Hello,

We supply handling equipment to machine builders, who fit it into their own cells beside presses and lathes. We need a floor-mounted six-axis robot arm with a picking tool that lifts loose steel parts of up to 5 kg out of deep baskets. Builders will also fit tools of their own. We expect to take 1,500 arms a year.

The arm carries 80 kg, tool included, with the load's centre up to 250 mm in front of the tool face and 150 mm off its axis. It reaches 2,230 mm from the base axis to the wrist centre. Stations stand all round it, so it turns a full circle. The three main axes must reach 120 degrees a second and the wrist axes 200, with a repeatability of 0.3 mm, two shifts a day.

The tool face is ISO 9409-1-125-6-M10. Our cabinet gives 200 V three-phase motor current, 2.5 kW on average. Its two cables end in rectangular plugs of size 24 B with six module places each, and a 6 mm air hose comes with them. The foot may take 900 x 900 mm of floor. Without its floor plate the arm must stay under 700 kg, for the builders' hoists. The shops are dusty, with oil splash: IP54.

On site, a fitter must be able to change the whole wrist without setting any gear anew. If a main axis runs past its end at full speed, it must be stopped mechanically, and only cheap pieces may then need changing.

We aim to pay under 30,000 dollars an arm, without the cabinet. The builder is a foundry and machine works. It has no boring mill, and its mill is too small for the largest frames.

Regards

**Design reasoning**

## What the stretched arm has to hold

I number the axes J1 to J6 from the floor up. J2 stands 320 mm ahead of J1, the lower arm is 870 mm long, and the wrist centre lies 1,015 mm along and 225 mm above J3. The reach is 320 + 870 + √(1,015² + 225²) = 2,230 mm. The tool face is 175 mm further on.

Two shifts a day mean that the motors must carry the weight at rated torque, not at peak. J2 has the worst case. The load's centre lies √((175 + 250)² + 150²) = 451 mm from the wrist centre, so stretched level it is 870 + 1,040 + 451 = 2,361 mm out: 80 x 9.81 x 2.361 = 1,850 N m. The links beyond J2 come to about 290 kg, centred some 0.89 m out, or 2,530 N m. The sum is about 4,380 N m. At the wrist the load asks up to 354 N m of J4 and of J5 (0.451 m), and 118 N m of J6 (0.15 m).

## Lifting without a balancer

A spring balancer or a parallel link would relieve J2. Either costs money and fills the space behind the shoulder, into which the arm leans back 90 degrees. A 30 N m motor through 192.75:1 gives 30 x 192.75 x 0.8 = 4,626 N m, which I rate at 4,620, inside the reducer's 4,900. On estimated link masses that is enough by about 5%, so I leave the balancer out. The price is speed: 140 degrees a second takes 4,498 of the motor's 4,500 rpm.

The price aim also decides the motors. J1, J2 and J3 share one size and differ only in ratio; the wrist axes share an 8 N m size. J1 gets 2,850 N m and J3 3,330, where the load asks 1,170 of J3; the rest would hold even 290 kg centred 0.75 m beyond it. In the wrist the reducers set the limits: 560, 490 and 270 N m.

Repeatability decides the reducers. At 2,230 mm, 0.3 mm is half an arc minute at J1. Cycloidal reducers with angular-contact main bearings serve as gear and joint bearing in one unit. Planetary gears beside separate bearings would add play and seats to machine.

## A harness up the middle, an arm on one side

A motor on the J1 axis would be simplest, but the harness then has to wind round the outside through a full circle. I set the motor 130 mm off the axis. Its 24-tooth pinion drives an 80-tooth ring on a hollow reducer, and a pipe of 68 mm bore carries the harness through. J1 twists it 180 degrees each way over 0.42 m, or 430 degrees a metre. Motor phases therefore run as loose fine-stranded cores in a sleeve, beside thin robot cables.

The lower arm could be a fork. That needs a second bearing at each joint and shuts in the motors. A single arm beside the J1 plane leaves the forearm in that plane and both motors in the open. The arm is a hollow beam, 196 x 137 mm at mid-length with walls of 8 to 9 mm, not counting the rail for the harness. Taken as a rectangular tube, it bears 12,000 N m / 282,000 mm³ = 43 MPa there at J2's peak torque.

## A wrist that goes into a basket

Motors at the wrist would save three long shafts. They weigh 9 kg each, and moving 27 kg out by about a metre adds 265 N m at J2, which is more than its margin. They would also make the wrist too bulky for a basket. So they sit at the elbow and drive three nested shafts: a 55 mm tube with a 35 mm bore, a 32 mm tube with a 20 mm bore, and a 17 mm bar, with 1.5 mm of air between one and the next. The bar turns at 2,860 rpm at full speed. I put its whirling speed at about 4,500, so it needs no steady bearing.

The two inner shafts end in splined couplings that slide on stubs in the wrist; the outer one slides in the J4 reducer's keyed sleeve. With the tool's conduit freed and twelve M6 screws out, the wrist comes off with the J4 reducer, and its bevel gears keep their setting. The J4 grease bath is open at that joint and is topped up afterwards. The nested drive couples the three wrist axes, which the controller must correct.

## Stopping at the ends

A fixed lug cannot give J1 a full circle: at 236 mm radius, a 28 mm pin and a lug as wide take 14 degrees. Instead the turret's pin pushes a dog that swings 20 degrees each way, and the dog meets a wall about 2 degrees past either end. Stretched and loaded, the arm has some 1,050 kg m² about J1, so at 170 degrees a second it brings 4.6 kJ. The dog's nose is meant to bend and take this, with a force still to be worked out for the pin and channel.

J2 ends on two steel cups, met by pads on the arm. Solid stops would pass the blow into the castings; a cup folds and is changed. At the front cup, peak torque is 12,000 / 0.192 = 62.5 kN. On the 240 mm² between the fold holes this is 260 MPa, above the 235 MPa that the mild steel guarantees, so the motor alone could fold it. Its wall must be thicker, worked out together with the lug, the block and the turret's neck, which all take the higher force, and both cups need a press test against J2's energy at full speed.

J3 has no mechanical end. The controller's limit keeps the folded forearm off the turret. It needs cups and a lug like J2's, set to act before the forearm can reach the turret; how much travel that costs has to be worked out.

## Castings for a works without a boring mill

At 1,500 a year patterns pay, while welded frames would take hours of fitting each. Base, turret, lower arm, wrist body and tilting housing are sand cast in ductile iron; in the base it must also stand up to the stop dog. Elbow housing and forearm are the largest castings beyond the lower arm, where weight uses up J2's margin, so they are aluminium A356. The castings carry draft and 2.5 mm of machining stock. The large seats in base and lower arm are cut round with an end mill in light passes, and the arm's two seats in one set-up, which keeps J2 and J3 parallel. Frames too large for the works' own mill are machined outside.

The cable guard, harness cover and side cover are laser-cut sheet. The motor caps are moulded, at 4,500 a year of each size. Spur gears are hobbed and case hardened; the mitre gears are bought from stock.

## Tool, plugs and sealing

Suction cups leak on oily, uneven parts, so the tool is a 1,000 N switched magnet with a camera. A 5 kg part weighs 49 N. Held sideways at a friction of 0.1, as on oily steel, a 300 N magnet would keep only 30 N and drop it. A moving arm could also throw the part, so the magnet must hold twice the weight: 2 x 49 / 0.1 = 980 N. That takes a head 100 mm across, and the gripper weighs about 3.6 kg. A spigot in the flange's 80 mm bore centres the tool.

The cabinet's plugs meet two sockets on a gasketed rear panel, with the air union beside them. The harness has slack under the deck, so the panel comes out 140 mm for wiring. O-rings close the joint flanges and lip seals the shafts.

## Order of building

Turret, J1 reducer and base are joined in a turn-over stand, then bolted to the floor plate. The J2 reducer, the lower arm and the elbow with its J3 reducer follow. Forearm and wrist are built on the bench, joined to the elbow, and finished with hand and flange. The harness goes in next and the panel is shut on its slack; harness cover, zero marks and tool come last. Motors come off from outside with four screws each, once the axis is propped, since the brake comes off with the motor.

## Check against the brief

- 80 kg at the stated offsets: met at rated torque on J1 and J3 to J6. J2 is to be tested: it needs about 4,380 of 4,620 N m, and that margin of 5% rests on estimated link masses, so the links must be weighed and, if too heavy, lightened.
- Reach 2,230 mm and full circle: met.
- Speeds: met by the gearing, with 170, 140 and 160 degrees a second on the main axes and 230, 230 and 350 on the wrist. J2 is to be tested with the full load stretched out: lifting it at 120 degrees a second takes about 11.5 kW for a moment, from a motor rated at 5.5 kW, whose torque curve must first show 28 N m at 3,855 rpm.
- Repeatability, IP54 and 2.5 kW average: to be tested.
- Two shifts a day: not shown; the life of reducers, bearings and twisted harness must be worked out and tested.
- Picking 5 kg: to be tested, above all with oily parts held sideways. The 1,000 N is for thick, flat steel, so uneven parts need a stronger magnet or must hang below it. It reaches 309 mm past the tool face; the baskets' depth must be asked of the buyer.
- Tool face, plugs and air hose: met, with six M10 on 125 mm, two six-place 24 B sockets and a 6 mm union.
- Floor: met, 740 x 700 mm of 900 x 900.
- Mass: met, 620 kg of 700, without plate and tool.
- Wrist change: met, as no gear mesh is parted.
- Mechanical ends: J1 to be tested; J2 missed at the front, not shown at the rear, and to be tested with the new cup; J3 missed. After a J1 crash the pin, bush and channel must also be inspected for dents; a channel that dents would spoil the base and needs a changeable insert.
- Price: not costed. Two motor sizes, no balancer, cast frames and stock mitre gears serve it.

Two more weak spots are mine. J3's nominal 360 degrees cannot all be used: the conduit rod meets the turret at -225 or sooner. The root of the turret's neck is its most stressed iron, an estimated 270 MPa at J2's peak, to be measured on the first arm. Common ductile iron yields at about 250 MPa, and a broken neck drops the arm, so the root must be thickened before casting, for the new front cup's force as well as J2's peak, by an amount still to be worked out.

The model that follows doesn't have the thicker neck, the new front cup or J3's stops yet. These three hold up its release, with the open sums above.

design.py (build123d, millimetres) builds the pieces and their assembly, and ends with product, the parts list, where each made piece names the folder of its shop programs. Its other words: bodies: what moves as one, the first standing still; joins: how the copies of a body hold; joints: a tree, each at 0 in the pose drawn; stops: copies that meet at the end of a range; loops: pins that close a linkage; couples: gears, screws, belts and cables; followers: pushed along until they touch; cables: drawn only; order: each copy with the way it comes from, and how far; show: about six seconds of the product at work; stands: false if it is held, hung or bolted down; mounted: what a wall, door or bench holds; pushed: stays until it is moved on; yearly: how many are made in a year; spec: the ratings, loads, sizes and flows of such a product; drives: what moves each axis; tools: tool points with their payload; harnesses: wires and cables with their ends, holds and runs, cut to length. Part 1 of 5:

FILE: design.py
"""Six-axis industrial robot arm, 80 kg payload and 2230 mm reach, with its picking tool."""
import math
from bisect import bisect
from functools import cache
from itertools import accumulate
from typing import NamedTuple

from build123d import *


class Holes(NamedTuple):
    """Like holes. Each place is a mouth, with z out of the metal. With a thread length, d is the thread."""
    places: list
    d: float
    depth: float
    thread: float = 0
    seat: tuple = ()  # counterbore: diameter, depth
    point: float = 140  # the drill's


class Bore(NamedTuple):
    """A stepped bore with a lead-in: (diameter, depth) from the mouth."""
    place: Location
    steps: list


class Land(NamedTuple):
    """A machined face: round (diameter,) or oblong (length, width), cleared to a height."""
    place: Location
    size: tuple
    height: float = 12
    corner: float = 10


class Motor(NamedTuple):
    """AC servo motor. z = 0 is the flange face, the shaft points to +z."""
    side: float
    corner: float
    length: float
    flange: float
    flange_d: float
    pilot: float
    pcd: float
    bolt: int
    shaft: float
    shoulder: float
    shaft_end: float
    end_thread: int
    cap: float
    boss_d: float
    boss: float
    o_ring: float
    socket: int


class Reducer(NamedTuple):
    """Cycloidal reducer. z = 0 is the input-side face of the case flange, the output lies toward +z."""
    od: float
    flange: float
    pcd: float
    angles: tuple
    bolt: int
    sunk: float
    pilot: float
    pilot_h: float
    body_h: float
    out_d: float
    out_h: float
    out_pcd: float
    out_angles: tuple
    out_bolt: int
    bore: float
    o_rings: tuple
    mark: tuple = ()  # the flat for the zero mark: radius, angle, height
    lip: tuple = ()  # a pilot rim on the output face: bore, height


class Gear(NamedTuple):
    """Spur gear. z = 0 is the end of the hub, the teeth lie at the other end."""
    module: float
    teeth: int
    width: float
    length: float
    bore: float
    hub: float = 0
    recess: tuple = ()  # in the toothed end: diameter, depth


class Shaft(NamedTuple):
    """A stepped shaft or tube. Each end is a list of corners (diameter, distance from that end) that rises to the stock."""
    start: float
    end: float
    stock: float
    bore: float
    rear: list
    front: list
    keys: dict  # by name: the middle of each seat, from the start or (negative) from the end
    spline: str = ""  # the end that has one: "rear" or "front"


class Mitre(NamedTuple):
    """Straight mitre gear. z = 0 is the apex of its cones."""
    module: float
    teeth: int
    width: float
    front: float
    back: float
    bore: float
    hub: float


def evenly(count, start=0):
    return tuple(start + 360 * k / count for k in range(count))


def grouped(groups, each, step, start=0):
    return tuple(a + step * (k - (each - 1) / 2) for a in evenly(groups, start) for k in range(each))


def ring(place, pcd, angles):
    return [place * Rot(0, 0, a) * Pos(pcd / 2, 0, 0) for a in angles]


def facing(way, x=0, y=0, z=0):
    """A place whose z points that way."""
    turns = {"+X": Rot(0, 90, 90), "-X": Rot(0, -90, 90), "+Y": Rot(-90, 0, 0), "-Y": Rot(90, 0, 0), "+Z": Rot(0, 0, 0), "-Z": Rot(180, 0, 0)}
    return Pos(x, y, z) * turns[way]


def up(height):
    return Pos(0, 0, height)


def pair(place, span):
    return [place * Pos(0, s * span / 2, 0) for s in (-1, 1)]


def oblong(length, width, radius=0, x=0, y=0):
    return [(x + a * length / 2, y + b * width / 2, *([radius] if radius else [])) for a, b in ((1, 1), (-1, 1), (-1, -1), (1, -1))]


def notch(face, angle, radius):
    """The witness notch of an axis, milled across the rim of a joint face."""
    return Land(face * Rot(0, 0, angle) * Pos(radius, 0, -NOTCH[2]), NOTCH[:2], 2 * NOTCH[2], NOTCH[1] / 2 - 0.01)


def dowel_holes(places):
    """Blind holes that are drilled for half a spring dowel's length."""
    return Holes(places, DOWEL_D, DOWEL_L / 2)


def led(d, start, end):
    """The corners of a seat on a shaft, with its lead-in."""
    return [(round(d) - 2 * LEAD, start), (d, start + LEAD), (d, end)]


FLIP = Rot(180, 0, 0)

# ---------------------------------------------------------------- chain and pose
J2_AHEAD, J2_HIGH, ARM_LENGTH, J4_ABOVE, FOREARM_REACH, FLANGE_REACH = 320, 450, 870, 225, 1015, 175
J1_POSE, J2_POSE, J3_POSE, J5_POSE = -47, -32, 59, 60
# Travel from the zero pose (lower arm upright, forearm level); J3 is measured against the lower arm.
# J3's 360 degrees are the axis's own. The conduit rod, and then the forearm, meet the turret by -225 at every angle of J2, and sooner when J2 is upright or leans back;
# the controller's interference limit ends the move there, also when jogging. Here each range stands alone
TRAVEL = {"J1": (-180, 180), "J2": (-90, 155), "J3": (-283, 77), "J4": (-360, 360), "J5": (-125, 125), "J6": (-360, 360)}

# ---------------------------------------------------------------- shop sizes
STOCK, DRAFT, LEAD = 2.5, 1.5, 0.6  # machining stock, draft in degrees, lead-in chamfer
SLIP, SNUG, RUN, PRESS, RING_FIT = 0.04, 0.02, 0.1, 0.03, 0.01  # on the diameter: pilots, hubs and dowels, running fits, press fits, seats of bearing rings
THIN, SHEET, PLATE, THICK = 1.9, 3.04, 6.35, 12.7
BEND_R = 4
PITCH = {4: 0.7, 5: 0.8, 6: 1, 8: 1.25, 10: 1.5, 12: 1.75, 16: 2, 20: 2.5, 25: 1.5}
TAP_DRILL = {4: 3.3, 5: 4.2, 6: 5, 8: 6.8, 10: 8.5, 12: 10.2, 16: 14, 20: 17.5, 25: 23.5}
CLEAR = {4: 4.5, 5: 5.5, 6: 6.6, 8: 9, 10: 11, 12: 13.5, 16: 17.5, 20: 24}
HEAD = {4: 7, 5: 8.5, 6: 10, 8: 13, 10: 16, 12: 18, 16: 24, 20: 30}  # ISO 4762
HEX_KEY = {4: 3, 5: 4, 6: 5, 8: 6, 10: 8, 12: 10, 16: 14, 20: 17}
# DIN 6885 keys by shaft diameter: width, height, depth in the shaft. The tubes take the low form.
KEYS = {12: (4, 4, 2.5), 15: (5, 5, 3), 19: (6, 6, 3.5), 30: (8, 5, 3), 35: (10, 8, 5), 48: (14, 6, 4), 50: (14, 6, 4)}
# Shaft and length. A key in a sliding hub bears under 60 MPa at peak torque; the mitre gears are pressed on, and their short keys only back the fit.
LOOSE_KEYS = {"J4 key": (48, 28), "J4 sleeve key": (50, 36), "J5 key": (30, 22), "J5 mitre key": (30, 12), "J6 key": (15, 25), "Mitre key": (12, 10), "Spur key": (15, 25)}
KEY_TOP_GAP = 0.3
BEARINGS = {"6002": (15, 32, 9), "6006": (30, 55, 13), "6010": (50, 80, 16), "6202": (15, 35, 11), "6207": (35, 72, 17), "6306": (30, 72, 19),
            "6802": (15, 24, 5), "6809": (45, 58, 7), "6820": (100, 125, 13)}
# The ring that turns under the load is tight and the other slides, so that no bearing is pressed through its balls. Only in the 6809 is that the outer ring.
SEAT_OVER = {number: -RING_FIT if number == "6809" else RING_FIT for number in BEARINGS}
JOURNALS, HOUSINGS = ({number: sizes[k] + SEAT_OVER[number] for number, sizes in BEARINGS.items()} for k in (0, 1))
NEEDLE_CUP = (15, 21, 12)  # HK1512
SEALS = {"Pipe seal": (80, 100, 10), "Pivot seal": (50, 62, 7), "J4 shaft seal": (65, 85, 10), "J5 shaft seal": (32, 47, 7), "J6 shaft seal": (15, 21, 3)}
SHIMS = {"Mitre shim": (15, 21, 1), "Hub washer": (15, 21, 1.5), "Shoulder washer": (30, 42, 2.5), "Stub shim": (12, 18, 1)}  # DIN 988
BORE_CIRCLIPS = {24: (20.2, 25.2, 1.2), 32: (27.3, 33.7, 1.2), 35: (30.2, 37, 1.5), 55: (48, 58, 2)}  # DIN 472 by bore: inside, groove, thickness
DOWEL_D, DOWEL_L = 8, 24
SPRING_DOWEL = (DOWEL_D + SNUG + PRESS, 5)
MARK, MARK_H, MARK_VEE, NOTCH = (24, 10), 0.76, 3, (10, 2.4, 1)  # zero marks: the plate with its vee, and the notch that meets it (length, width, depth)
CORD, GROOVE_W, GROOVE_H = 2, 2.8, 1.55  # O-ring cord and its face groove
SEAL_WASHERS, SEAL_WASHER_H = {6: (6.7, 10), 8: (8.7, 13)}, 1  # bonded seals under screw heads that lie in grease: bore, outside
GASKET_H, GASKET_SQUEEZE = 1, 0.2
CLINCH = {4: (5.4, 7.9, 2), 6: (8.7, 11, 4)}  # self-clinching nuts: shank, body, height
TOOLING_D = 9  # the castings are held for machining by holes of this size

# ---------------------------------------------------------------- drives
LARGE = Motor(side=174, corner=48, length=195, flange=18, flange_d=226, pilot=114.3, pcd=200, bolt=12, shaft=35, shoulder=10, shaft_end=45, end_thread=8,
              cap=20, boss_d=94, boss=35, o_ring=124, socket=40)
SMALL = Motor(side=130, corner=39, length=135, flange=12, flange_d=162, pilot=110, pcd=145, bolt=8, shaft=19, shoulder=6, shaft_end=29, end_thread=6,
              cap=12, boss_d=94, boss=36, o_ring=116, socket=23)
MOTOR_PILOT_H, MOTOR_BOLTS = 5, evenly(4, 45)
CAP_WALL, CAP_FILLET, CAP_SCREW_IN, CAP_SLOT, CODER_D = 3, 1.5, 11, 22, 68
# The coder's socket stands out of a slot in the hood, so that fingers reach the plug's nut, and the cap lifts off with the plug in place
CAP_HOOD, CODER_SOCKET = (2, 38, 31), (18, 16)  # the hood's reach past the rim, width and height; the socket's diameter, and its mouth past the rim
POWER_SOCKET_AT, POWER_SOCKET_H = 45, 16  # from the motor's rear face, above its side
RV1 = Reducer(od=440, flange=60, pcd=412, angles=evenly(16, 11.25), bolt=12, sunk=14, pilot=380, pilot_h=8, body_h=60, out_d=330, out_h=77,
              out_pcd=280, out_angles=grouped(3, 4, 22), out_bolt=16, bore=110, o_rings=(386, 240), mark=(219.5, -90, 53))
RV2 = Reducer(od=325, flange=30, pcd=298, angles=grouped(8, 3, 11.5, 6), bolt=12, sunk=0, pilot=270, pilot_h=8, body_h=60, out_d=240, out_h=102,
              out_pcd=196, out_angles=grouped(3, 6, 17), out_bolt=16, bore=44, o_rings=(274, 156), mark=(134.2, 0, 54))
RV3 = Reducer(od=295, flange=30, pcd=272, angles=grouped(6, 3, 15, 0), bolt=12, sunk=0, pilot=244, pilot_h=8, body_h=60, out_d=214, out_h=102,
              out_pcd=176, out_angles=grouped(3, 5, 19), out_bolt=16, bore=44, o_rings=(248, 136), mark=(121.2, 180, 54))
RV4 = Reducer(od=185, flange=32, pcd=170, angles=evenly(12, 15), bolt=6, sunk=7, pilot=150, pilot_h=10, body_h=34, out_d=140, out_h=42,
              out_pcd=122, out_angles=evenly(8, 22.5), out_bolt=8, bore=64, o_rings=(153, 96), mark=(91.5, 180, 24))
RV5 = Reducer(od=164, flange=25, pcd=136, angles=evenly(8), bolt=6, sunk=0, pilot=118, pilot_h=6, body_h=43, out_d=100, out_h=49,
              out_pcd=84, out_angles=grouped(1, 8, 40), out_bolt=8, bore=36, o_rings=(119, 67))
RV6 = Reducer(od=133, flange=16, pcd=121, angles=evenly(8), bolt=6, sunk=0, pilot=104, pilot_h=10, body_h=26, out_d=96, out_h=25,
              out_pcd=62, out_angles=evenly(8, 22.5), out_bolt=8, bore=24, o_rings=(107, 40), mark=(65, 202.5, 9), lip=(80, 4))
# Between the eight screws of the wrist cover, two dowels and six sunk screws hold the J5 case; three dowels key its carrier.
# The pilots centre both joints. The dowels are coiled spring pins, tight in both pieces, which give to the scatter of their holes as the screws draw the reducer home
J5_CASE_DOWELS, J5_SUNK_SCREWS, J5_CARRIER_DOWELS = evenly(2, 22.5), grouped(2, 3, 45, 112.5), evenly(3)
J1_DRAIN_R, J1_DRAIN_D = 105, 8  # the grease way through the J1 carrier
CRANK_GEAR_Z = (-31, -17)  # the three spur gears of J2 and J3
J1_CRANK_GEAR_Z, J1_SLEEVE_FLANGE_D, J1_SLEEVE_BORE = (-24, -10), 150, 91
INPUT_GEAR_D, INPUT_HUB_D, INPUT_HUB, INPUT_LENGTH = 34, 52, 42, 66
GEARS = {
    "J1 pinion": Gear(2.5, 24, 24, 44, 35, 50),
    "J4 pinion": Gear(2, 48, 14, 69, 19, 34),
    "J5 pinion": Gear(2, 48, 14, 52, 19, 34),
    "J6 pinion": Gear(2, 21, 11, 28, 19, 34),
    "J4 wheel": Gear(2, 74, 14, 76, 48, 64, (HOUSINGS["6006"], 41)),
    "J5 wheel": Gear(2, 74, 14, 45, JOURNALS["6006"] - PRESS, 42, (HOUSINGS["6202"], 18.5)),
    "J6 wheel": Gear(2, 21, 14, 27, 15, 26),
    "Wrist spur": Gear(2, 43, 16, 39.5, 15, 26, (30, 7)),
}
CENTRE_GEAR = Gear(2.5, 80, 24, 39, 91, JOURNALS["6820"], (100, 6))  # its recess is centred on a spigot of the reducer's input
CENTRE_GEAR_Z, CENTRE_GEAR_PCD, CENTRE_GEAR_SHOULDER = 315, 130, 106
BACKLASH, PRESSURE_ANGLE = 0.15, 20
BIG_MITRE, SMALL_MITRE = Mitre(2.5, 22, 9.5, 26, 45, 29.9, 44), Mitre(2, 18, 7, 15, 28, 12, 26)  # bored small, so that the bearings pass over their seats
REDUCTION = {"J1": 35.6, "J2": 192.75, "J3": 139, "J4": 59, "J5": 59, "J6": 49}
WASHERS = {"J1 end washer": (44, 9, PLATE), "End washer": (28, 6.6, SHEET)}

# ---------------------------------------------------------------- harness clamps, DIN 3015 group 5
CLAMP_L, CLAMP_W, CLAMP_H, CLAMP_SPAN, CLAMP_GRIP = 30, 71, 58, 52, 50
CLAMP_BORES = {"Harness clamp": 29, "Small harness clamp": 21}

# ---------------------------------------------------------------- base; its front is +x
FLOOR_PLATE, FLOOR_PLATE_X, FLOOR_H, FLOOR_CORNER, FLOOR_EDGE, ANCHOR_IN = (740, 700), -50, 25.4, 20, 1, 45
FOOT_HALF, FOOT_CORNER, FOOT_H = 275, 70, 26
BASE_H, BASE_DECK, BASE_WALL = 148, 114, 11
BASE_DRUM = [(0, 0), (246, 0), (226, BASE_H + STOCK, 6), (0, BASE_H + STOCK)]
BASE_ROOM = [(0, -10), (235, -10), (216, 132, 14), (184, 132, 8), (168, BASE_DECK - STOCK, 5), (0, BASE_DECK - STOCK)]
DECK_R = 196  # the roof of the cable tunnel ends here, so the deck is whole under every carrier screw
BOX_BACK, BOX_HALF, BOX_H, HOOD_FRONT, HOOD_H = -385, 196, 140, -285, 198
TUNNEL_HALF, WINDOW_HALF, WINDOW_Z, HOOD_ROOF = 146, 150, (24, 154), 42
WINDOW = oblong(2 * WINDOW_HALF, WINDOW_Z[1] - WINDOW_Z[0], 10, y=sum(WINDOW_Z) / 2)
# Each J1 case screw is reached through this bay in the drum as the turret is turned over it; the J1 grease outlet lies in its back wall
BAY_R, BAY_W, BAY_Z = 190, 56, 64
TABLE_Z, TABLE_R, TABLE_RIM = 212, 248, 22
AT_RV1 = facing("-Z", z=TABLE_Z)
J1_SEAT = TABLE_Z - RV1.out_h
PIPE_D, PIPE_STOCK, PIPE_BORE, PIPE_TOP, PIPE_TRACK, PIPE_PRESS = 80, 82, 68, 330, 18, 0.09
FLOOR_BOLTS = [(sx * a, sy * b) for sx in (1, -1) for sy in (1, -1) for a, b in ((236, 188), (188, 236))]
ANCHORS = [(FLOOR_PLATE_X + a * (FLOOR_PLATE[0] / 2 - ANCHOR_IN), b * (FLOOR_PLATE[1] / 2 - ANCHOR_IN)) for a in (1, -1) for b in (1, -1)]
FLOOR_CUTS = {"floor bolts": Holes([Pos(x, y, FLOOR_H) for x, y in FLOOR_BOLTS], 20, FLOOR_H + 10, FLOOR_H + 5.5)}
AT_PANEL = facing("-X", BOX_BACK)
PANEL_HALF, PANEL_Z, SHELF_Z, SHELF_HALF, SHELF_END = 171, (6, 172), 40, 118, -245
PANEL_BACK = BOX_BACK - GASKET_H + GASKET_SQUEEZE
PANEL_SCREWS = [(y, z) for y in (-162, -81, 0, 81, 162) for z in (15, 89, 163) if z != 89 or abs(y) > WINDOW_HALF]
SOCKETS, SOCKET_CUT, SOCKET_SPAN, MODULE_PITCH = {"Arm": 78, "Turret": -78}, 112, 130, 14.7  # two rectangular connectors of size 24 B, with six module places each
# The modules of each frame in turn: places, contacts, amps, largest core in mm2. The heavy and light ones bear 250 V or more, the signal ones 50 V
MODULES = {"Arm": {"signal": (2, 50, 4, 0.52), "heavy": (2, 4, 70, 25), "light": (2, 20, 16, 4)},
           "Turret": {"light": (1, 12, 10, 2.5), "heavy": (4, 8, 70, 25), "signal": (1, 25, 4, 0.52)}}
SOCKET_Z, SOCKET_W, SOCKET_H, SOCKET_CUT_W, SOCKET_ROWS, EAR = 74, 43, 29, 35, 32, 4
BATTERY_BOX, BATTERY_LID, BATTERY_Z, BATTERY_SPAN, EARTH_AT = (146, 42, 62), 12, 124, 166, (-112, 138)  # sunk in the panel
UNION_AT, UNION_THREAD, UNION_FLATS, UNION_L, UNION_NUT_H = (112, 128), (14, 1), 17, 22, 4  # the air hose's bulkhead union
BASE_CLAMPS = [Pos(SHELF_END - 30, y, SHELF_Z + SHEET) * Rot(0, 0, a) for y, a in zip(SOCKETS.values(), (0, -26))]  # the second turns its bow away from the first
AT_BASE_EARTH, EARTH_PAD, EARTH_PAD_H = facing("-X", -308, 136, 36), oblong(40, 40, 5, -291.5, 142), 50  # a bare face inside the window
# The turret's stop pin swings this dog against a wall of its channel 2 degrees past either end of J1's full turn. The base is of ductile iron, so that this wall outlasts the dog.
CHANNEL_H, CHANNEL_HALF, CHANNEL_X = 12, 39, (-52, 82)
AT_DOG, DOG_H, DOG_SWING, DOG_HALF = Pos(-352, 0, HOOD_H - CHANNEL_H), 15.88, 20, 33
DOG = [(x, side * y, r) for side in (1, -1) for x, y, r in [(-DOG_HALF, DOG_HALF, 32), (65, DOG_HALF, 10), (129, 10, 6)][::side]]
CHANNEL_WAIST, CHANNEL_FLARE = DOG_HALF / math.cos(math.radians(DOG_SWING)), math.tan(math.radians(DOG_SWING))
CHANNEL_WALL = [(CHANNEL_X[0], CHANNEL_HALF), ((CHANNEL_HALF - CHANNEL_WAIST) / CHANNEL_FLARE, CHANNEL_HALF), (CHANNEL_X[1], CHANNEL_WAIST + CHANNEL_X[1] * CHANNEL_FLARE)]
BUSH_D, BUSH_SUNK, BUSH_H, BUSH_FLANGE, BUSH_BORE, DOG_PLAY = 32, 10, 26.5, (44, 4), 16.5, 0.6
DRAIN_Z, OUTLET_RIB = (BASE_DECK + J1_SEAT) / 2, oblong(50, 40, 10, BAY_R - 20)  # the rib keeps the grease outlet in metal from the deck to the bay
BASE_CUTS = {
    "foot": Land(facing("-Z", -60), (700, 580)),
    "deck underside": Land(facing("-Z", z=BASE_DECK), (310,), 6),
    "top": Land(up(BASE_H), (470,)),
    "witness notch": notch(up(BASE_H), -RV1.mark[1], 224),
    "stop socket": Bore(AT_DOG, [(BUSH_D, BUSH_SUNK)]),
    "stop screw": Holes([AT_DOG * up(-BUSH_SUNK)], 16, 28, 24),
    "panel face": Land(AT_PANEL * Pos(0, -90, 0), (2 * BOX_HALF, 220)),
    "earth face": Land(AT_BASE_EARTH * Pos(6, 10, 0), (50, 70), 6),
    "earth screw": Holes([AT_BASE_EARTH], 6, 17, 13),
    "reducer seat": Bore(up(BASE_H), [(RV1.out_d, BASE_H - J1_SEAT)]),
    "pipe seat": Bore(up(J1_SEAT), [(PIPE_D, J1_SEAT - BASE_DECK + 1)]),
    "carrier screws": Holes(ring(facing("-Z", z=BASE_DECK), RV1.out_pcd, RV1.out_angles), CLEAR[16], J1_SEAT - BASE_DECK + 4),
    "floor bolts": Holes([Pos(x, y, FOOT_H) for x, y in FLOOR_BOLTS], CLEAR[20], FOOT_H + 1, seat=(40, 2)),
    "panel screws": Holes([facing("-X", BOX_BACK, y, z) for y, z in PANEL_SCREWS], 6, 16, 12),
    "eyebolt holes": Holes([Pos(x, y, FOOT_H) for x in (-130, 130) for y in (-250, 250)], 16, FOOT_H + 8, FOOT_H + 4.5),
    "rim holes": Holes(ring(up(BASE_H), 396, evenly(4, 45)), 12, 26, 22),  # they hold the casting on the machine, and are then plugged
    "drain": Holes([Pos(J1_DRAIN_R, 0, J1_SEAT)], J1_DRAIN_D, J1_SEAT - DRAIN_Z),
    "grease outlet": Holes([facing("+X", BAY_R - 1, 0, DRAIN_Z)], 12, BAY_R - J1_DRAIN_R + 4, 18),
}

# ---------------------------------------------------------------- turret; J2 lies toward +x, the lower arm toward +y
PAD_Z, RING_W, MOTOR_Y, MOTOR_WALL, CHAMBER_Y = 330, 50, -40, 20, 14
J1_CENTRES, J1_MOTOR_X = (GEARS["J1 pinion"].teeth + CENTRE_GEAR.teeth) * CENTRE_GEAR.module / 2, -24
J1_MOTOR_Y = -math.sqrt(J1_CENTRES**2 - J1_MOTOR_X**2)
AT_J1_MOTOR = Pos(J1_MOTOR_X, J1_MOTOR_Y, PAD_Z)
AT_J2_MOTOR = facing("+Y", J2_AHEAD, MOTOR_Y, J2_HIGH) * FLIP
AT_RV2 = facing("+Y", J2_AHEAD, RING_W, J2_HIGH)
J2_RING_R, OUTLET_BACK = 172, 22
TABLE = [(0, TABLE_Z - STOCK), (TABLE_R, TABLE_Z - STOCK), (TABLE_R, TABLE_Z + TABLE_RIM, 6), (0, TABLE_Z + TABLE_RIM + 30)]
# Rows: height, x from and to, y from and to, fullness, parting.
MOUND = [(226, -238, 238, -242, 238, 2, 0), (262, -196, 192, -236, 192, (2, 2.3), 0), (300, -156, 140, -230, 130, (2.3, 3.6), 0),
         (PAD_Z + STOCK, -134, 106, -225, 88, (3.5, 6), 0)]
GEAR_ROOM = [(200, -185, 185, -185, 185, 2, 0), (240, -183, 183, -185, 183, 2, 0), (262, -174, 168, -185, 164, 2, 0),
             (286, -152, 138, -184, 130, (2.1, 2.4), 0), (304, -130, 114, -180, 110, (2.2, 2.8), 0)]
HORSESHOE = [(84, 240, 14), (214, 586, 136), (456, 586, 134), (456, 340, 130), (372, 268, 120), (282, 236, 200), (190, 224, 20)]
HORSESHOE_INSIDE = [(122, 262, 10), (232, 568, 118), (438, 568, 117), (438, 350, 116), (362, 286, 100), (276, 255, 180), (190, 244, 20)]
HORSESHOE_H, HORSESHOE_SLOPE = 66, 7  # its height at the axis, and how it rises toward the foot
# The neck's back lies flush with the horseshoe's, clear of the milled pad, and is rounded and blended into the mound as far as the stop block
NECK, NECK_BLEND = [*HORSESHOE[:3], (444, 338, 30), (378, 262, 120), (285, 228, 200), (190, 216, 20)], 8
MOTOR_BOSS = [(162, 396, 6), (223, 577, 126), (447, 577, 124), (447, 384, 6), (J2_AHEAD, 300, 125)]
HORSESHOE_PAD, RING_TAB = oblong(16, 60, 3, 454, 438), oblong(24, 18, 3, J2_AHEAD + J2_RING_R - 4, J2_HIGH)
BRACKET_BOSS, BRACKET_Z, BRACKET_X = [(-62, 222, 6), (2, 222, 6), (2, 272, 6), (-62, 272, 6)], 262, -30
BRACKET_BOSS_Y, BRACKET_SCREW_Y, BRACKET_Y, BRACKET_W = (60, 244), (205, 232), (190, 338), 50
TURRET_CLAMP = Pos(BRACKET_X, 295, BRACKET_Z + PLATE)
GUARD_Y, GUARD_TOP, GUARD_ROOF, GUARD_FOOT, GUARD_SHEET, GUARD_BEND_R = -30.5, 595, 89, 56, 4.76, 7
GUARD_FEET = ((-116, -66), (54, 90))
GUARD_EDGE = [(98, 345, 4), (98, 488, 8), (54, 495, 8), (54, None), (-106, None), (-106, 505, 8), (-138, 478, 8), (-178, 425, 8), (-180, 345, 8)]
GUARD_SCREWS = [(x, y) for x in (-92, 72) for y in (-12, 12)]
GUARD_SPARE_HOLES = [(-157, 410), (-157, 367), (84, 459), (84, 408)]
GUARD_TIE_SLOT = (6, 14, 2, -168, 387)  # width, height, corner, x, z
GUARD_CLAMPS = [facing("+Y", -82, GUARD_Y, 538) * Rot(0, 0, 25), facing("+Y", 20, GUARD_Y, 478) * Rot(0, 0, -90)]
BUFFER_D, BUFFER_WALL, BUFFER_H, BUFFER_FLOOR, OVERRUN = 42, 2.5, 72, 8, 2
BUFFER_R, BUFFER_X, BUFFER_Y = 192, 225, 90
AT_BUFFER, AT_REAR_BUFFER = facing("+X", BUFFER_X, BUFFER_Y, J2_HIGH - BUFFER_R), Pos(-84, 196, 254)
BUFFER_CUTS = {"fold holes": Holes([Rot(0, 0, a) * facing("+X", BUFFER_D / 2, 0, BUFFER_FLOOR + 5) for a in evenly(4)], 7, 2 * BUFFER_WALL)}
STOP_BLOCK, STOP_BLOCK_Y = [(168, 226, 8), (BUFFER_X + 4.5, 226, 8), (BUFFER_X + 4.5, 288, 8), (168, 288, 8)], (20, 116)
BUFFER_SLOT = (19.1, 64)  # the cut that faces the block runs out in the table's rim
REAR_BLOCK, REAR_BLOCK_Y = [(-114, 220, 8), (-40, 220, 8), (-40, 260, 8), (-114, 260, 8)], (60, 222)
AT_NIPPLE = Pos(-134, -159, 318) * Rot(0, 0, 15) * Rot(0, -64, 0)
STOP_PIN_R, STOP_PIN_D, STOP_PIN_H, STOP_PIN_SUNK = 236, 28, 48, 40
AT_STOP_PIN = AT_RV1 * Pos(STOP_PIN_R, 0, 0)
PIN_BOSS, PIN_BOSS_HALF = oblong(56, 52, 6, STOP_PIN_R - 1, TABLE_Z + 24), 34
TURRET_CUTS = {
    "underside": Land(AT_RV1, (RV1.od + 3,)),
    "pin seat": Land(AT_STOP_PIN, (STOP_PIN_D + 10,)),
    "J1 pilot": Bore(AT_RV1, [(RV1.pilot, RV1.pilot_h + 1)]),
    "J1 case screws": Holes(ring(AT_RV1, RV1.pcd, RV1.angles), 12, 22, 17),
    "pin socket": Bore(AT_STOP_PIN, [(STOP_PIN_D, STOP_PIN_SUNK)]),
    "gear bearing": Bore(facing("-Z", z=GEAR_ROOM[-1][0]), [(HOUSINGS["6820"], CENTRE_GEAR_Z - GEAR_ROOM[-1][0]), (116, CENTRE_GEAR_Z + 2 - GEAR_ROOM[-1][0])]),
    "pad": Land(Pos(-19, -68, PAD_Z), (262, 340), 20),  # it runs out over the blend of the neck and leaves no step
    "pipe seal": Bore(up(PAD_Z), [SEALS["Pipe seal"][1:], (90, 15)]),
    "J1 motor pilot": Bore(AT_J1_MOTOR, [(LARGE.pilot, 8)]),
    "J1 motor screws": Holes(ring(AT_J1_MOTOR, LARGE.pcd, MOTOR_BOLTS), 12, 18, 15),
    "guard screws": Holes([Pos(x, y, PAD_Z) for x, y in GUARD_SCREWS], 6, 16, 13),
    "bracket face": Land(Pos(BRACKET_X, 222, BRACKET_Z), (80, 70), 20),
    "rear buffer seat": Land(AT_REAR_BUFFER, (BUFFER_D + 4,), 14),
    "rear buffer screw": Holes([AT_REAR_BUFFER], 10, 19, 15),
    "bracket screws": Holes([Pos(BRACKET_X, y, BRACKET_Z) for y in BRACKET_SCREW_Y], 8, 17, 13),
    "ring face": Land(AT_RV2, (2 * J2_RING_R + 2,)),
    "buffer seat": Land(facing("+Y", BUFFER_X + BUFFER_SLOT[0] / 2, BUFFER_Y - BUFFER_D / 2 - 3, J2_HIGH - BUFFER_R), BUFFER_SLOT, 54, 9.5),
    "J2 pilot": Bore(AT_RV2, [(RV2.pilot, RV2.pilot_h + 1)]),
    "J2 case screws": Holes(ring(AT_RV2, RV2.pcd, RV2.angles), 12, RING_W + 1, 24),
    "front buffer screw": Holes([AT_BUFFER], 10, 19, 15),
    "J2 motor seat": Land(AT_J2_MOTOR, (230,), 6),
    "J2 motor pilot": Bore(AT_J2_MOTOR, [(LARGE.pilot, MOTOR_WALL)]),
    "J2 motor screws": Holes(ring(AT_J2_MOTOR, LARGE.pcd, MOTOR_BOLTS), 12, 23, 20),
    "J1 grease ports": Holes([Pos(-20, 74, PAD_Z), Pos(-121, -60, PAD_Z)], 10, 50, 10),
    "J1 side port": Holes([facing("-Y", 3, -233, 280)], 12, 56, 18),
    "J1 grease inlet": Holes([AT_NIPPLE], 10, 53, 12),
    "mound hole": Holes([Pos(79, -219, 281) * Rot(0, 0, 27) * facing("-Y")], 6, 16, 12),
    "horseshoe holes": Holes([facing("-Y", 250, -91.5, 242), facing("-Y", 309, -90, 257)], 6, 16, 12),
    "J2 grease outlet": Holes([AT_RV2 * Rot(0, 0, 28.5) * facing("+X", J2_RING_R - 2, 0, -OUTLET_BACK)], 10, 42, 10),
    "table holes": Holes([Pos(x, y, TABLE_Z + 42) for x, y in ((-204, -108), (-191, -129), (-204, 108), (150, 176))], TOOLING_D, 46),
    "neck holes": Holes([facing("+Y", x, RING_W + STOCK, z) for x, z in ((208, 304), (172, 335))], TOOLING_D, RING_W + 4),
}

# ---------------------------------------------------------------- lower arm; z runs from J2 to J3
ARM_NEAR, ARM_PARTING, ARM_WEB, ARM_FAR = 115, 160, 176, 260
ARM_SEAT = RING_W + RV2.out_h
ARM_HUBS = (150, 136)
ARM_ROWS = [(z, -half, half, 119, far, 7, ARM_PARTING) for z, half, far in (
    (-ARM_HUBS[0], 150, 204), (20, 147, 208), (120, 122, 228), (240, 100, 250), (435, 98, 256), (640, 98, 248), (765, 115, 224), (850, 134, 206), (ARM_LENGTH + ARM_HUBS[1], 136, 202))]
ARM_ROOM = [(90, -46, 46, 181, 203, 3, 192), (130, -52, 52, 178, 213, 3.5, 192), (172, -93, 93, 142, 227, 6, 178), (260, -92, 92, 127, 243, 7, 168), (435, -90, 90, 127, 247, 7, 168),
            (640, -90, 90, 127, 240, 7, 168), (700, -88, 88, 132, 227, 6, 176), (750, -52, 52, 178, 213, 3.5, 192), (790, -46, 46, 181, 203, 3, 192)]
ARM_DISHES = (119, 109)  # recesses for the carrier screws
ARM_RAIL = [(-52, 275, 14), (52, 275, 14), (52, 645, 14), (-52, 645, 14)]  # seat of the harness cover
HUB_PAD, HUB_PAD_Y = [(128, 36, 6), (146, 36, 6), (149, 110, 10), (124, 140, 10), (96, 128, 6)], (121, 196)
EDGE_PAD, EDGE_PAD_Y = oblong(26, 44, 6, -92, 659), (124, 176)
ARM_LUG, ARM_LUG_Y, LUG_HALF, STOP_PAD = (52, 50), (136, 62), 22.5, 44  # the lug bends with 125 MPa as the buffer folds
LUG_ROOT, LUG_ROOT_Y, PAD_FILLET = oblong(130, 70, 20, 10, 4), (152, ARM_NEAR), 3.05  # the wall is thickened under the lug
SUNK_HEAD, PAD_SINK, PAD_SCREW_L = 13.44, 14, 16  # the pads' screws are ISO 10642 M6
AT_LUG = Rot(0, 180 - OVERRUN - TRAVEL["J2"][1], 0) * Pos(-6, 0, BUFFER_R)
# The rear pad lies on a boss, and a rib round the inside of the beam spreads its load
AT_REAR_PAD = Rot(0, OVERRUN - TRAVEL["J2"][0], 0) * Pos(-J2_AHEAD, 0, -J2_HIGH) * AT_REAR_BUFFER * up(BUFFER_H + PLATE)
REAR_BOSS, REAR_BOSS_Y = oblong(60, 34, 6, 0, 13), (146, 224)
ARM_RIB, ARM_RIB_WINDOW = 20, oblong(112, 84, 36, 22, 187)
PAD_SEATS = {"front lug face": AT_LUG * facing("+X", LUG_HALF, BUFFER_Y), "rear lug face": AT_LUG * facing("-X", -LUG_HALF, BUFFER_Y),
             "rear stop face": AT_REAR_PAD * FLIP * Rot(0, 0, 90)}
# The upper clamp sits in the J3 dish and points to the middle of J3's travel, so that the harness swings half a turn each way and never winds on the reducer
ARM_CLAMPS = [facing("+Y", 0, y, z) * Rot(0, 0, 90) for y, z in ((ARM_FAR, 300), (ARM_WEB, ARM_LENGTH - 30))]
COVER_Z, COVER_HALF, COVER_INSIDE, COVER_H, COVER_SCREW_X = (325, 595), 52, 27, 52, 43  # its brims lie bare on the bare rail, which earths it
AT_ARM_EARTH = facing("+Y", 36, ARM_FAR, 622)
COVER_SCREWS = [(s * COVER_SCREW_X, z) for s in (-1, 1) for z in (345, 575)]
ARM_CUTS = {
    "rail": Land(facing("+Y", 0, ARM_FAR, 460), (130, 400)),
    "clamp screws": Holes(pair(ARM_CLAMPS[0], CLAMP_SPAN), 6, 30, 24),
    "dish clamp screws": Holes(pair(ARM_CLAMPS[1], CLAMP_SPAN), 6, 15, 12),
    "cover screws": Holes([facing("+Y", x, ARM_FAR, z) for x, z in COVER_SCREWS], 6, 30, 24),
    "earth screw": Holes([AT_ARM_EARTH], 6, 15, 12),
    **{name: Land(seat * facing("+Y", -10, -35, 4), (STOP_PAD + 2 * PAD_FILLET + 20, 8), 70, PAD_FILLET) for name, seat in PAD_SEATS.items()},
    "pad screws": Holes(list(PAD_SEATS.values()), 6, 16, 12),
    "equipment holes": Holes([facing("-Y", x, ARM_ROWS[0][3], z) for x, z in ((-39, 449), (-72, 409))], 6, 20, 16),
    "tooling holes": Holes([facing(side, x, y, z) for side, y in (("-Y", ARM_NEAR), ("+Y", ARM_FAR)) for x, z in ((-83, 174), (-55, 177), (-73, 532), (73, 690))], TOOLING_D, 75),
}
for hub, at, rv, dish in (("J2", 0, RV2, ARM_DISHES[0]), ("J3", ARM_LENGTH, RV3, ARM_DISHES[1])):
    ARM_CUTS |= {
        f"{hub} face": Land(facing("-Y", 0, ARM_NEAR, at), (290,)),
        f"{hub} witness notch": notch(facing("-Y", 0, ARM_NEAR, at), rv.mark[1], rv.pilot / 2),
        f"{hub} seat": Bore(facing("-Y", 0, ARM_NEAR, at), [(rv.out_d, ARM_SEAT - ARM_NEAR)]),
        f"{hub} dish": Land(facing("+Y", 0, ARM_WEB, at), (2 * dish - 12,), 4),
        f"{hub} carrier screws": Holes(ring(facing("+Y", 0, ARM_WEB, at), rv.out_pcd, rv.out_angles), CLEAR[16], ARM_WEB - ARM_SEAT + 1),
        f"{hub} grease port": Holes([facing("+Y", 0, ARM_WEB, at)], 20, ARM_WEB - ARM_SEAT + 1, 14),
    }

# ---------------------------------------------------------------- elbow housing; x runs along the forearm
J3_RING_R, CASE_BACK, CASE_FRONT, NOSE_END, NOSE_R, NOSE_BORE, NOSE_PCD, NOSE_O_RING = 156, 122, 214, 265, 104, 162, 186, 167
WRIST_CENTRES, WRIST_MOTOR_RISE = (GEARS["J4 pinion"].teeth + GEARS["J4 wheel"].teeth) * GEARS["J4 wheel"].module / 2, 67
WRIST_MOTOR_Y = -math.sqrt(WRIST_CENTRES**2 - WRIST_MOTOR_RISE**2)
J6_CENTRES, J6_MOTOR_RISE = GEARS["J6 wheel"].teeth * GEARS["J6 wheel"].module, 27
AT_WRIST_MOTORS = {"J4": facing("-X", CASE_BACK, WRIST_MOTOR_Y, J4_ABOVE - WRIST_MOTOR_RISE), "J5": facing("-X", CASE_BACK, WRIST_MOTOR_Y, J4_ABOVE + WRIST_MOTOR_RISE),
                   "J6": facing("-X", CASE_BACK, math.sqrt(J6_CENTRES**2 - J6_MOTOR_RISE**2), J4_ABOVE + J6_MOTOR_RISE)}
AT_J3_MOTOR, AT_RV3, AT_NOSE = facing("-Y", y=MOTOR_Y), facing("+Y", y=RING_W), facing("+X", NOSE_END, 0, J4_ABOVE)
GEAR_CASE, CASE_NEAR, CASE_SHOULDER = [(115, 88, 8), (CASE_FRONT + 4, 88, 12), (CASE_FRONT + 4, 250, 60), (198, 366, 22), (115, 366, 8)], -168, 14
CASE_TOP = [(x, max(z, 200), r) for x, z, r in GEAR_CASE]
FAR_LOBE, CASE_FAR = [(115, 136, 8), (CASE_FRONT + 4, 136, 20), (CASE_FRONT + 4, 250, 60), (205, 324, 20), (115, 324, 8)], 100
CHIN, CHIN_NEAR = [(150, 130, 8), (150, 104, 8), (96, 85, 12), (96, 22, 20), (140, -12, 12), (226, -12, 12), (260, 130, 12)], -126
CHIN_FOOT = [(104, 60, 8), (104, 17, 8), (141, -11, 12), (152, -11, 8), (200, 60, 8)]  # it carries the fillet between chin and ring
CHIN_ROOM = [(164, 100, 10), (164, 14, 10), (218, 14, 10), (238, 100, 10)]
CHIN_ROOM_BACK, CHIN_UNDER = [(110, 73, 8), (110, 26, 8), (190, 22, 8), (190, 92, 8), (142, 92, 8), (138, 73, 8)], -6
# Web and gusset tie the gear case to the ring. With their fillets the casting bears under 50 MPa in tension at J3's rated torque
ELBOW_WEB, WEB_FAR = [(20, 60, 12), (10, 150, 12), (250, 174, 12), (260, 130, 12), (226, -12, 12), (163, -12, 24), (112, -90, 12)], 46
GUSSET, GUSSET_NEAR, GUSSET_RAMP = [(10, 150, 12), (200, 169, 12), (200, 62, 12), (10, 62, 12)], -20, facing("+Y", 42) * Rot(0, 22, 0)
WEB_FILLET, CHIN_FILLET = 14, 16
WEB_ROOM, WEB_ROOM_Y = [(190, 66, 10), (150, 66, 12), (128, 98, 20), (100, 120, 8), (118, 132, 10), (152, 122, 20), (190, 92, 10)], (5, -6, 17)  # it cores out their junction
BRIDGE, BRIDGE_HOLLOW, AT_BRIDGE = [(66, 28, 6), (108, 28, 6), (108, 82, 6), (66, 82, 6)], 12, Pos(90, -37, 0)  # a round-bottomed fill between chin and motor seat
SIDE_PAD, SIDE_PAD_Y = [(200, 116, 8), (262, 116, 8), (262, 316, 10), (200, 316, 8)], -108
VALVE_AT, TOOL_SOCKET_AT = facing("-Y", 242, SIDE_PAD_Y, 282), facing("-Y", 242, SIDE_PAD_Y, 178)
VALVE_SPAN, TOOL_SOCKET_SPAN = 40, 60
ELBOW_CLAMP = facing("-Z", 184, -80, CHIN_UNDER) * Rot(0, 0, 90)
CASE_HELD = [facing("-X", CASE_BACK - 7, y, z) for y, z in ((-8, 344), (84, 152))]
ELBOW_CUTS = {
    "ring face": Land(AT_RV3, (2 * J3_RING_R + 6,)),
    "J3 pilot": Bore(AT_RV3, [(RV3.pilot, RV3.pilot_h + 1)]),
    "J3 case screws": Holes(ring(AT_RV3, RV3.pcd, RV3.angles), 12, RING_W + 1, 29),
    "J3 motor seat": Land(AT_J3_MOTOR, (178, 178), 6),
    "J3 motor pilot": Bore(AT_J3_MOTOR, [(LARGE.pilot, MOTOR_WALL)]),
    "J3 motor screws": Holes(ring(AT_J3_MOTOR, LARGE.pcd, MOTOR_BOLTS), 12, 23, 20),
    "side pad": Land(facing("-Y", 248, SIDE_PAD_Y, 231), (54, 194), 6),
    "side pad screws": Holes(pair(VALVE_AT, VALVE_SPAN) + pair(TOOL_SOCKET_AT, TOOL_SOCKET_SPAN), 6, 16, 12),
    "twin motor face": Land(facing("-X", CASE_BACK, WRIST_MOTOR_Y - 12, J4_ABOVE + 13), (156, 292), 9, 24),
    "J6 motor face": Land(AT_WRIST_MOTORS["J6"], (180, 132), 9),
    **{f"{axis} motor pilot": Bore(at, [(SMALL.pilot, 8)]) for axis, at in AT_WRIST_MOTORS.items()},
    "wrist motor screws": Holes([p for at in AT_WRIST_MOTORS.values() for p in ring(at, SMALL.pcd, MOTOR_BOLTS)], 8, 17, 15),
    "nose face": Land(AT_NOSE, (230,)),
    "nose pilot": Bore(AT_NOSE, [(NOSE_BORE, 8)]),
    "nose screws": Holes(ring(AT_NOSE, NOSE_PCD, evenly(10)), 10, 27, 23),
    "chin face": Land(facing("-Z", 184, -84, CHIN_UNDER), (100, 100), 10),
    "clamp screws": Holes(pair(ELBOW_CLAMP, CLAMP_SPAN), 6, 16, 12),
    "grease ports": Holes([facing("-Y", 176, CASE_NEAR, z) for z in (156, 310)], 10, 26, 10),
    "equipment holes": Holes([facing("-Y", 153, CASE_NEAR, 231 + z) for z in (-42, 0, 42)], 6, 13, 10),
    "J3 grease outlet": Holes([AT_RV3 * Rot(0, 0, 150) * facing("+X", J3_RING_R - 1.5, 0, -OUTLET_BACK)], 10, 40, 12),
    "tooling holes": Holes([facing("-Y", 170, CHIN_NEAR, 54)], TOOLING_D, 16),
    "chin hole": Holes([facing("-Y", 134, CHIN_NEAR, 22)], 8, 11, 8),
    "case holes": Holes(CASE_HELD, TOOLING_D, CASE_FRONT - CASE_BACK + 14),
}

# ---------------------------------------------------------------- forearm; x as in the elbow, about the J4 line
FOREARM_END, FOREARM_FLANGE, FOREARM_SPIGOT, TUBE_R, BELL_R = 800, 20, 6, 55, 96
AT_RV4 = facing("+X", FOREARM_END)
FOREARM_START = NOSE_END - FOREARM_SPIGOT
FOREARM_SKIN = [(0, FOREARM_START - STOCK), (NOSE_BORE / 2 + STOCK, FOREARM_START - STOCK), (NOSE_BORE / 2 + STOCK, NOSE_END - STOCK), (NOSE_R, NOSE_END - STOCK),
                (NOSE_R, 286, 3), (76, 289, 12), (TUBE_R, 318, 40), (TUBE_R, 706, 40), (BELL_R, 774, 20), (BELL_R, FOREARM_END + STOCK), (0, FOREARM_END + STOCK)]
J4_WALL = (728, 744)  # it carries the seal that closes the J4 reducer's grease bath
FOREARM_ROOM = [(0, 240), (32, 240), (32, 290, 5), (47, 312, 20), (47, 712, 20), (54, J4_WALL[0], 4), (36, J4_WALL[0], 2), (36, J4_WALL[1] + STOCK, 2), (64, J4_WALL[1] + STOCK, 4),
                (72, 762, 20), (72, 820), (0, 820)]
EQUIPMENT_BOSSES, BOSS_TOP, BOSS_L, BOSS_W = (425, 595), 66, 40, 44
ROD_X, ROD_BOSS_TOP, ROD_D, ROD_SUNK = 283, 134, 14, 26
ROD_PATH, ROD_BEND = [(ROD_X, ROD_BOSS_TOP - ROD_SUNK), (ROD_X, 262), (615, 231), (775, 266)], 30
HOLDER_DROP, CONDUIT_D = 27, 32
JUNCTION_AT, JUNCTION_BOX, JUNCTION_SPAN = facing("-Y", 336, -68, 0), (72, 140, 60), 44
NOSE_SCREWS, SCREW_SEAT = ring(facing("+X", NOSE_END + FOREARM_FLANGE), NOSE_PCD, evenly(10)), (22, 37)
EYE_X, EYE_Z, EYE_W = 277, -118, 14  # a lug by which the casting is held on the mill

FOREARM_CUTS = {
    "rear face": Land(facing("-X", FOREARM_START), (180,)),
    "shaft bearing": Bore(facing("-X", FOREARM_START), [(HOUSINGS["6010"], BEARINGS["6010"][2]), (70, BEARINGS["6010"][2] + 10)]),
    **{f"screw seat {k + 1}": Land(facing("+Y" if p.Y > 0 else "-Y", p.X + SCREW_SEAT[0] / 2, p.Y - math.copysign(9, p.Y), p.Z), SCREW_SEAT, 65) for k, p in enumerate(p.position for p in NOSE_SCREWS)},
    "retainer screws": Holes(ring(facing("-X", FOREARM_START), 100, evenly(3)), 6, 18, 15),
    "flange screws": Holes([p * up(-FOREARM_FLANGE) * FLIP for p in NOSE_SCREWS], CLEAR[10], FOREARM_FLANGE + 4),
    "eye": Holes([facing("-X", EYE_X - EYE_W / 2, 0, EYE_Z)], TOOLING_D, EYE_W + 1),
    "front face": Land(AT_RV4, (210,)),
    "J4 pilot": Bore(AT_RV4, [(RV4.pilot, RV4.pilot_h + 2)]),
    "wall": Land(facing("+X", J4_WALL[1]), (100,), 4),
    "seal seat": Bore(facing("+X", J4_WALL[1]), [SEALS["J4 shaft seal"][1:]]),
    "J4 case screws": Holes(ring(AT_RV4, RV4.pcd, RV4.angles), 6, 21, 17),
    "equipment holes": Holes([Pos(x, y, BOSS_TOP) for x in EQUIPMENT_BOSSES for y in (-11, 11)], 6, 13, 10),
    "rod seat": Holes([Pos(ROD_X, 0, ROD_BOSS_TOP)], ROD_D, ROD_SUNK, point=118),
    "rod set screw": Holes([facing("+X", ROD_X + 16, 0, ROD_BOSS_TOP - 13)], 10, 33, 14),
    "junction box screws": Holes(pair(JUNCTION_AT, JUNCTION_SPAN), 6, 16, 12),
    "grease port": Holes([facing("-Y", 738, -76, 0) * Rot(0, -31, 0)], 12, 26, 22),
}

# ---------------------------------------------------------------- drive shafts
# Each shaft is located by one ball bearing and floats in the other:
#   J4 by the 6010 in the forearm; its front end slides in the reducer's input sleeve.
#   J5 by a 6006 in the J4 wheel, and J6 by a 6202 in the J5 wheel; a splined coupling on the front end of each slides on a stub of the wrist.
# The 17 mm J6 shaft spans 640 mm and whirls at about 4500 rpm, against 2860 rpm at full speed.
J6_PLANE, J5_PLANE, J4_PLANE = (CASE_BACK + SMALL.shoulder + GEARS[f"{j} pinion"].length - GEARS[f"{j} pinion"].width for j in ("J6", "J5", "J4"))
HUB_ENDS = {axis: plane + GEARS[f"{axis} wheel"].length for axis, plane in (("J4", J4_PLANE), ("J5", J5_PLANE), ("J6", J6_PLANE))}
NECK_BEARING, J5_SHAFT_END = 74, 29.5  # from the wrist centre
CROSS_BEARINGS, NIP, GROOVE_PLAY = (29, 59), 0.5, 0.1  # a shaft ends by NIP short of a hub that an end washer clamps
J6_BEARING = HUB_ENDS["J6"] + SHIMS["Hub washer"][2]
SPUR_Y = CROSS_BEARINGS[1] + BEARINGS["6002"][2] + SHIMS["Hub washer"][2]
SPUR_FLOOR = SPUR_Y + GEARS["Wrist spur"].length - GEARS["Wrist spur"].recess[1]
MITRE_SEAT = SMALL_MITRE.back - SMALL_MITRE.front
# Involute splines with a sliding side fit, packed with grease. The neck behind each lets the hob run out
SPLINE_L, SPLINE_NECK, SPLINE_LEAD, SPLINE_PLAY, SPLINE_GAP, COUPLING_L = 16, 9, 1.5, 0.05, 2, 41
SPLINES = {"J5": Gear(0.7, 43, SPLINE_L, SPLINE_L, 29, 38), "J6": Gear(0.7, 19, SPLINE_L, SPLINE_L, 12.3, 18)}  # bore and hub are those of the coupling
SPLINE_END, STUB_STARTS = SPLINE_L + SPLINE_NECK, {"J5": FOREARM_END + 5, "J6": FOREARM_END - 18}
STUB_BEARING, TAIL_DEPTH = FOREARM_END + 66, 8.5  # the 6207 in the wrist's neck; the seat of the J6 stub's 6802 in the J5 stub's tail
STUB_SEAT, TAIL_SHOULDER = STUB_BEARING - STUB_STARTS["J5"], STUB_STARTS["J5"] + TAIL_DEPTH - STUB_STARTS["J6"]
SHIMMED_SEAT = MITRE_SEAT + SHIMS["Stub shim"][2]
SHAFTS = {
    "J4 shaft": Shaft(FOREARM_START - 31, FOREARM_END - 24, 55, 35,
                      [*led(GEARS["J4 wheel"].bore + PRESS, 0, 31), (JOURNALS["6010"], 32), (JOURNALS["6010"], 47)], led(50 - SNUG, 0, 51), {"J4 key": 16, "J4 sleeve key": -22}),
    "J5 shaft": Shaft(HUB_ENDS["J5"] - 25, STUB_STARTS["J5"] - SPLINE_GAP, 32, 20, led(JOURNALS["6006"], 0, 40.5), [], {"J5 key": 13}, "front"),
    "J6 shaft": Shaft(J6_PLANE + NIP, STUB_STARTS["J6"] - SPLINE_GAP, 17, 0,
                      [*led(GEARS["J6 wheel"].bore - SNUG, 0, 27.5), (JOURNALS["6202"], 27.5), (JOURNALS["6202"], 40)], [], {"J6 key": 13.5}, "front"),
    "J5 stub": Shaft(STUB_STARTS["J5"], FOREARM_REACH - J5_SHAFT_END, 42, 20,
                     [*led(SEALS["J5 shaft seal"][0], SPLINE_END, STUB_SEAT - 1), *led(JOURNALS["6207"], STUB_SEAT - 1, STUB_SEAT + BEARINGS["6207"][2])],
                     [*led(BIG_MITRE.bore + PRESS, 0, 17), (JOURNALS["6306"], 17), (JOURNALS["6306"], NECK_BEARING + BEARINGS["6306"][2] - J5_SHAFT_END)], {"J5 mitre key": -8}, "rear"),
    "J6 stub": Shaft(STUB_STARTS["J6"], FOREARM_REACH - SMALL_MITRE.front, 17, 0, led(JOURNALS["6802"], SPLINE_END, TAIL_SHOULDER),
                     [*led(SMALL_MITRE.bore + PRESS, 0, SHIMMED_SEAT), *led(NEEDLE_CUP[0] - SNUG, SHIMMED_SEAT, 92)], {"Mitre key": -7}, "rear"),
    "Cross shaft": Shaft(SMALL_MITRE.front, SPUR_FLOOR - NIP, 19, 0,
                         [*led(SMALL_MITRE.bore + PRESS, 0, MITRE_SEAT + NIP), *led(JOURNALS["6002"], MITRE_SEAT + NIP, 23)],
                         [*led(GEARS["Wrist spur"].bore - SNUG, 0, 33), (JOURNALS["6002"], 33), (JOURNALS["6002"], 42.5)], {"Mitre key": 7, "Spur key": -15}),
}
SHAFT_LENGTHS = {name: shaft.end - shaft.start for name, shaft in SHAFTS.items()}
J5_NOSE, CUP_DEPTHS = up(SHAFT_LENGTHS["J5 stub"]), (28, 70)  # the needle cups lie behind the key seat
J6_SEAL_DEPTH = CUP_DEPTHS[1] + SEALS["J6 shaft seal"][2]
SHAFT_CUTS = {
    "J4 shaft": {},
    "J5 shaft": {},
    "J5 stub": {"cup seat": Bore(J5_NOSE, [(NEEDLE_CUP[1] - PRESS, J6_SEAL_DEPTH)]), "tail seat": Bore(FLIP, [(HOUSINGS["6802"], TAIL_DEPTH)])},
    "J6 stub": {},
    "J6 shaft": {"end screw": Holes([FLIP], 6, 19, 15)},
    "Cross shaft": {"end screw": Holes([up(SHAFT_LENGTHS["Cross shaft"])], 6, 19, 15)},
}
J4_SLEEVE, J4_SLEEVE_SOCKET, J4_SLEEVE_BORE = (J4_WALL[0] - FOREARM_END, RV4.out_h - 2), 50, 40  # the reducer's input: its ends, the depth of its keyed socket, its bore
TAIL_CIRCLIP = up(TAIL_DEPTH - BEARINGS["6802"][2]) * FLIP
HARD_ZONES = {"J5 stub": (SPLINE_END, 42), "J6 stub": (127, 197)}  # induction hardened where a lip or needles run
PULLER_HOLES = {name: {"puller holes": Holes(pair(up(GEARS[name].length), 100), 8, GEARS[name].width + 6, GEARS[name].width + 3)} for name in ("J4 wheel", "J5 wheel")}

# ---------------------------------------------------------------- wrist body; the origin is the wrist centre
WRIST_SEAT = FOREARM_END + RV4.out_h - FOREARM_REACH
WRIST_BACK, BARREL_R, BARREL_NEAR, BARREL_FAR, WRIST_CORE_R = WRIST_SEAT - 6, 56, -49, 66, 32
# Outside, bore, length. The two spacers take the J5 mitre gear's thrust
SLEEVES = {"Mitre spacer": (38, BEARINGS["6306"][0] + 2 * RUN, NECK_BEARING - BIG_MITRE.back), "Neck spacer": (71, 65, STUB_BEARING - FOREARM_REACH - WRIST_SEAT - RUN)}
J4_OUTLET_X = -162
SLEEVE_CUTS = {"Mitre spacer": {}, "Neck spacer": {"grease holes": Holes([Rot(0, 0, a) * facing("+X", SLEEVES["Neck spacer"][0] / 2, 0, SLEEVES["Neck spacer"][2] / 2) for a in evenly(4)], 8, 6)}}
WRIST_NECK = [(0, WRIST_BACK - STOCK), (79, WRIST_BACK - STOCK), (79, -150, 7), (55, -145, 8), (44, -112, 60), (41, -20), (0, -20)]
# The far side, by diameter and end: the seal's track on a hard, plunge-ground sleeve, its 20 degree lead-in, and the spigot for sleeve and bearing
SEAL_TRACK, SEAL_LEAD, PIVOT = (SEALS["Pivot seal"][0], 77), (47, 81), (JOURNALS["6809"], 89)
SEAL_SLEEVE_BORE = PIVOT[0] - 2 * PRESS
BARREL = [(0, BARREL_NEAR - STOCK), (BARREL_R - 1.5, BARREL_NEAR - STOCK), (BARREL_R, 0), (BARREL_R - 2, 34, 20), (34, BARREL_FAR - 4, 4), (29, BARREL_FAR), (28, PIVOT[1] + STOCK), (0, PIVOT[1] + STOCK)]
CHEEK_Y, HAND_FAR, HAND_END = (-70, -50), 68, 126
AT_RV5 = facing("+Y", y=CHEEK_Y[0] - RV5.flange)
J5_SEAT = CHEEK_Y[0] - RV5.flange + RV5.out_h
AT_BORE_CIRCLIP = facing("+Y", y=CROSS_BEARINGS[1] + BEARINGS["6002"][2])
# The wrist has three grease rooms, parted by sealed bearings, each with an inlet and an outlet at opposite ends: from the wrist cover through the J5 reducer to the barrel,
# from end to end of the side gear case, and from the middle of the tool flange through the J6 reducer to the tilting housing
WRIST_CUTS = {
    "rear face": Land(facing("-X", WRIST_BACK), (180,)),
    "J4 seat": Bore(facing("-X", WRIST_BACK), [(RV4.out_d, WRIST_SEAT - WRIST_BACK)]),
    "J4 witness notch": notch(facing("-X", WRIST_BACK), RV4.mark[1], 79),
    "J4 grease outlet": Holes([facing("+Y", J4_OUTLET_X, 79)], 10, 45, 12),
    "J5 grease outlet": Holes([facing("-Z", 0, 12, 1 - BARREL_R)], 10, 26, 11),
    "neck bearing": Bore(facing("-X", WRIST_SEAT), [(73, STUB_BEARING - FOREARM_REACH - WRIST_SEAT - 2), (HOUSINGS["6306"], -WRIST_SEAT - NECK_BEARING)]),
    "J4 carrier screws": Holes(ring(facing("-X", WRIST_SEAT), RV4.out_pcd, RV4.out_angles), 8, 21, 18),
    "near face": Land(facing("-Y", y=BARREL_NEAR), (120,)),
    "J5 seat": Bore(facing("-Y", y=BARREL_NEAR), [(RV5.out_d, J5_SEAT - BARREL_NEAR)]),
    "J5 carrier screws": Holes(ring(facing("-Y", y=J5_SEAT), RV5.out_pcd, RV5.out_angles), 8, 18, 15),
    "J5 dowels": dowel_holes(ring(facing("-Y", y=J5_SEAT), RV5.out_pcd, J5_CARRIER_DOWELS)),
    "J5 witness notch": notch(facing("-Y", y=BARREL_NEAR), 90, BARREL_R + 1),
    "far face": Land(facing("+Y", y=PIVOT[1]), (70,)),
    "cross shaft": Bore(facing("+Y", y=PIVOT[1]), [(HOUSINGS["6002"], PIVOT[1] - CROSS_BEARINGS[0]), (28, PIVOT[1] - 22)]),
}

# ---------------------------------------------------------------- tilting housing; x runs to the flange
COUNTER_X = GEARS["Wrist spur"].teeth * GEARS["Wrist spur"].module
AT_RV6 = facing("+X", HAND_END)
CHEEK_R = 80
CHEEK = [(20, 60, 6), (62, 68, 30), (HAND_END + 4.5, 76, 8), (HAND_END + 4.5, -73, 8), (78, -100, 18), (30, -66, 6)]
WEDGE = [(HAND_END + 5, 73, 7), (HAND_END + 5, -73, 7), (108, -73, 8), (52.5, 0, 28), (108, 73, 8)]
HAND_ROOM, HAND_ROOM_HALF = [(150, 21.5), (COUNTER_X - 21.5, 21.5, 21), (COUNTER_X - 21.5, -21.5, 21), (150, -21.5)], 25
SIDE_CASE_R, SIDE_POCKET_R, SIDE_CASE_H, SIDE_FLOOR, SIDE_RIM_R = 56, 46.5, 44, 23, 51.2
SIDE_CASE_SCREWS = [(100, 28), (100, -28), (116, 22), (116, -22)]
SIDE_COVER_SCREWS = [(x + SIDE_RIM_R * math.cos(math.radians(a)), SIDE_RIM_R * math.sin(math.radians(a))) for x, turns in ((0, (90, 150, 210, 270)), (COUNTER_X, (90, 30, -30, -90))) for a in turns]
AT_SIDE_CASE, SIDE_O_RING = facing("+Y", y=HAND_FAR), 36
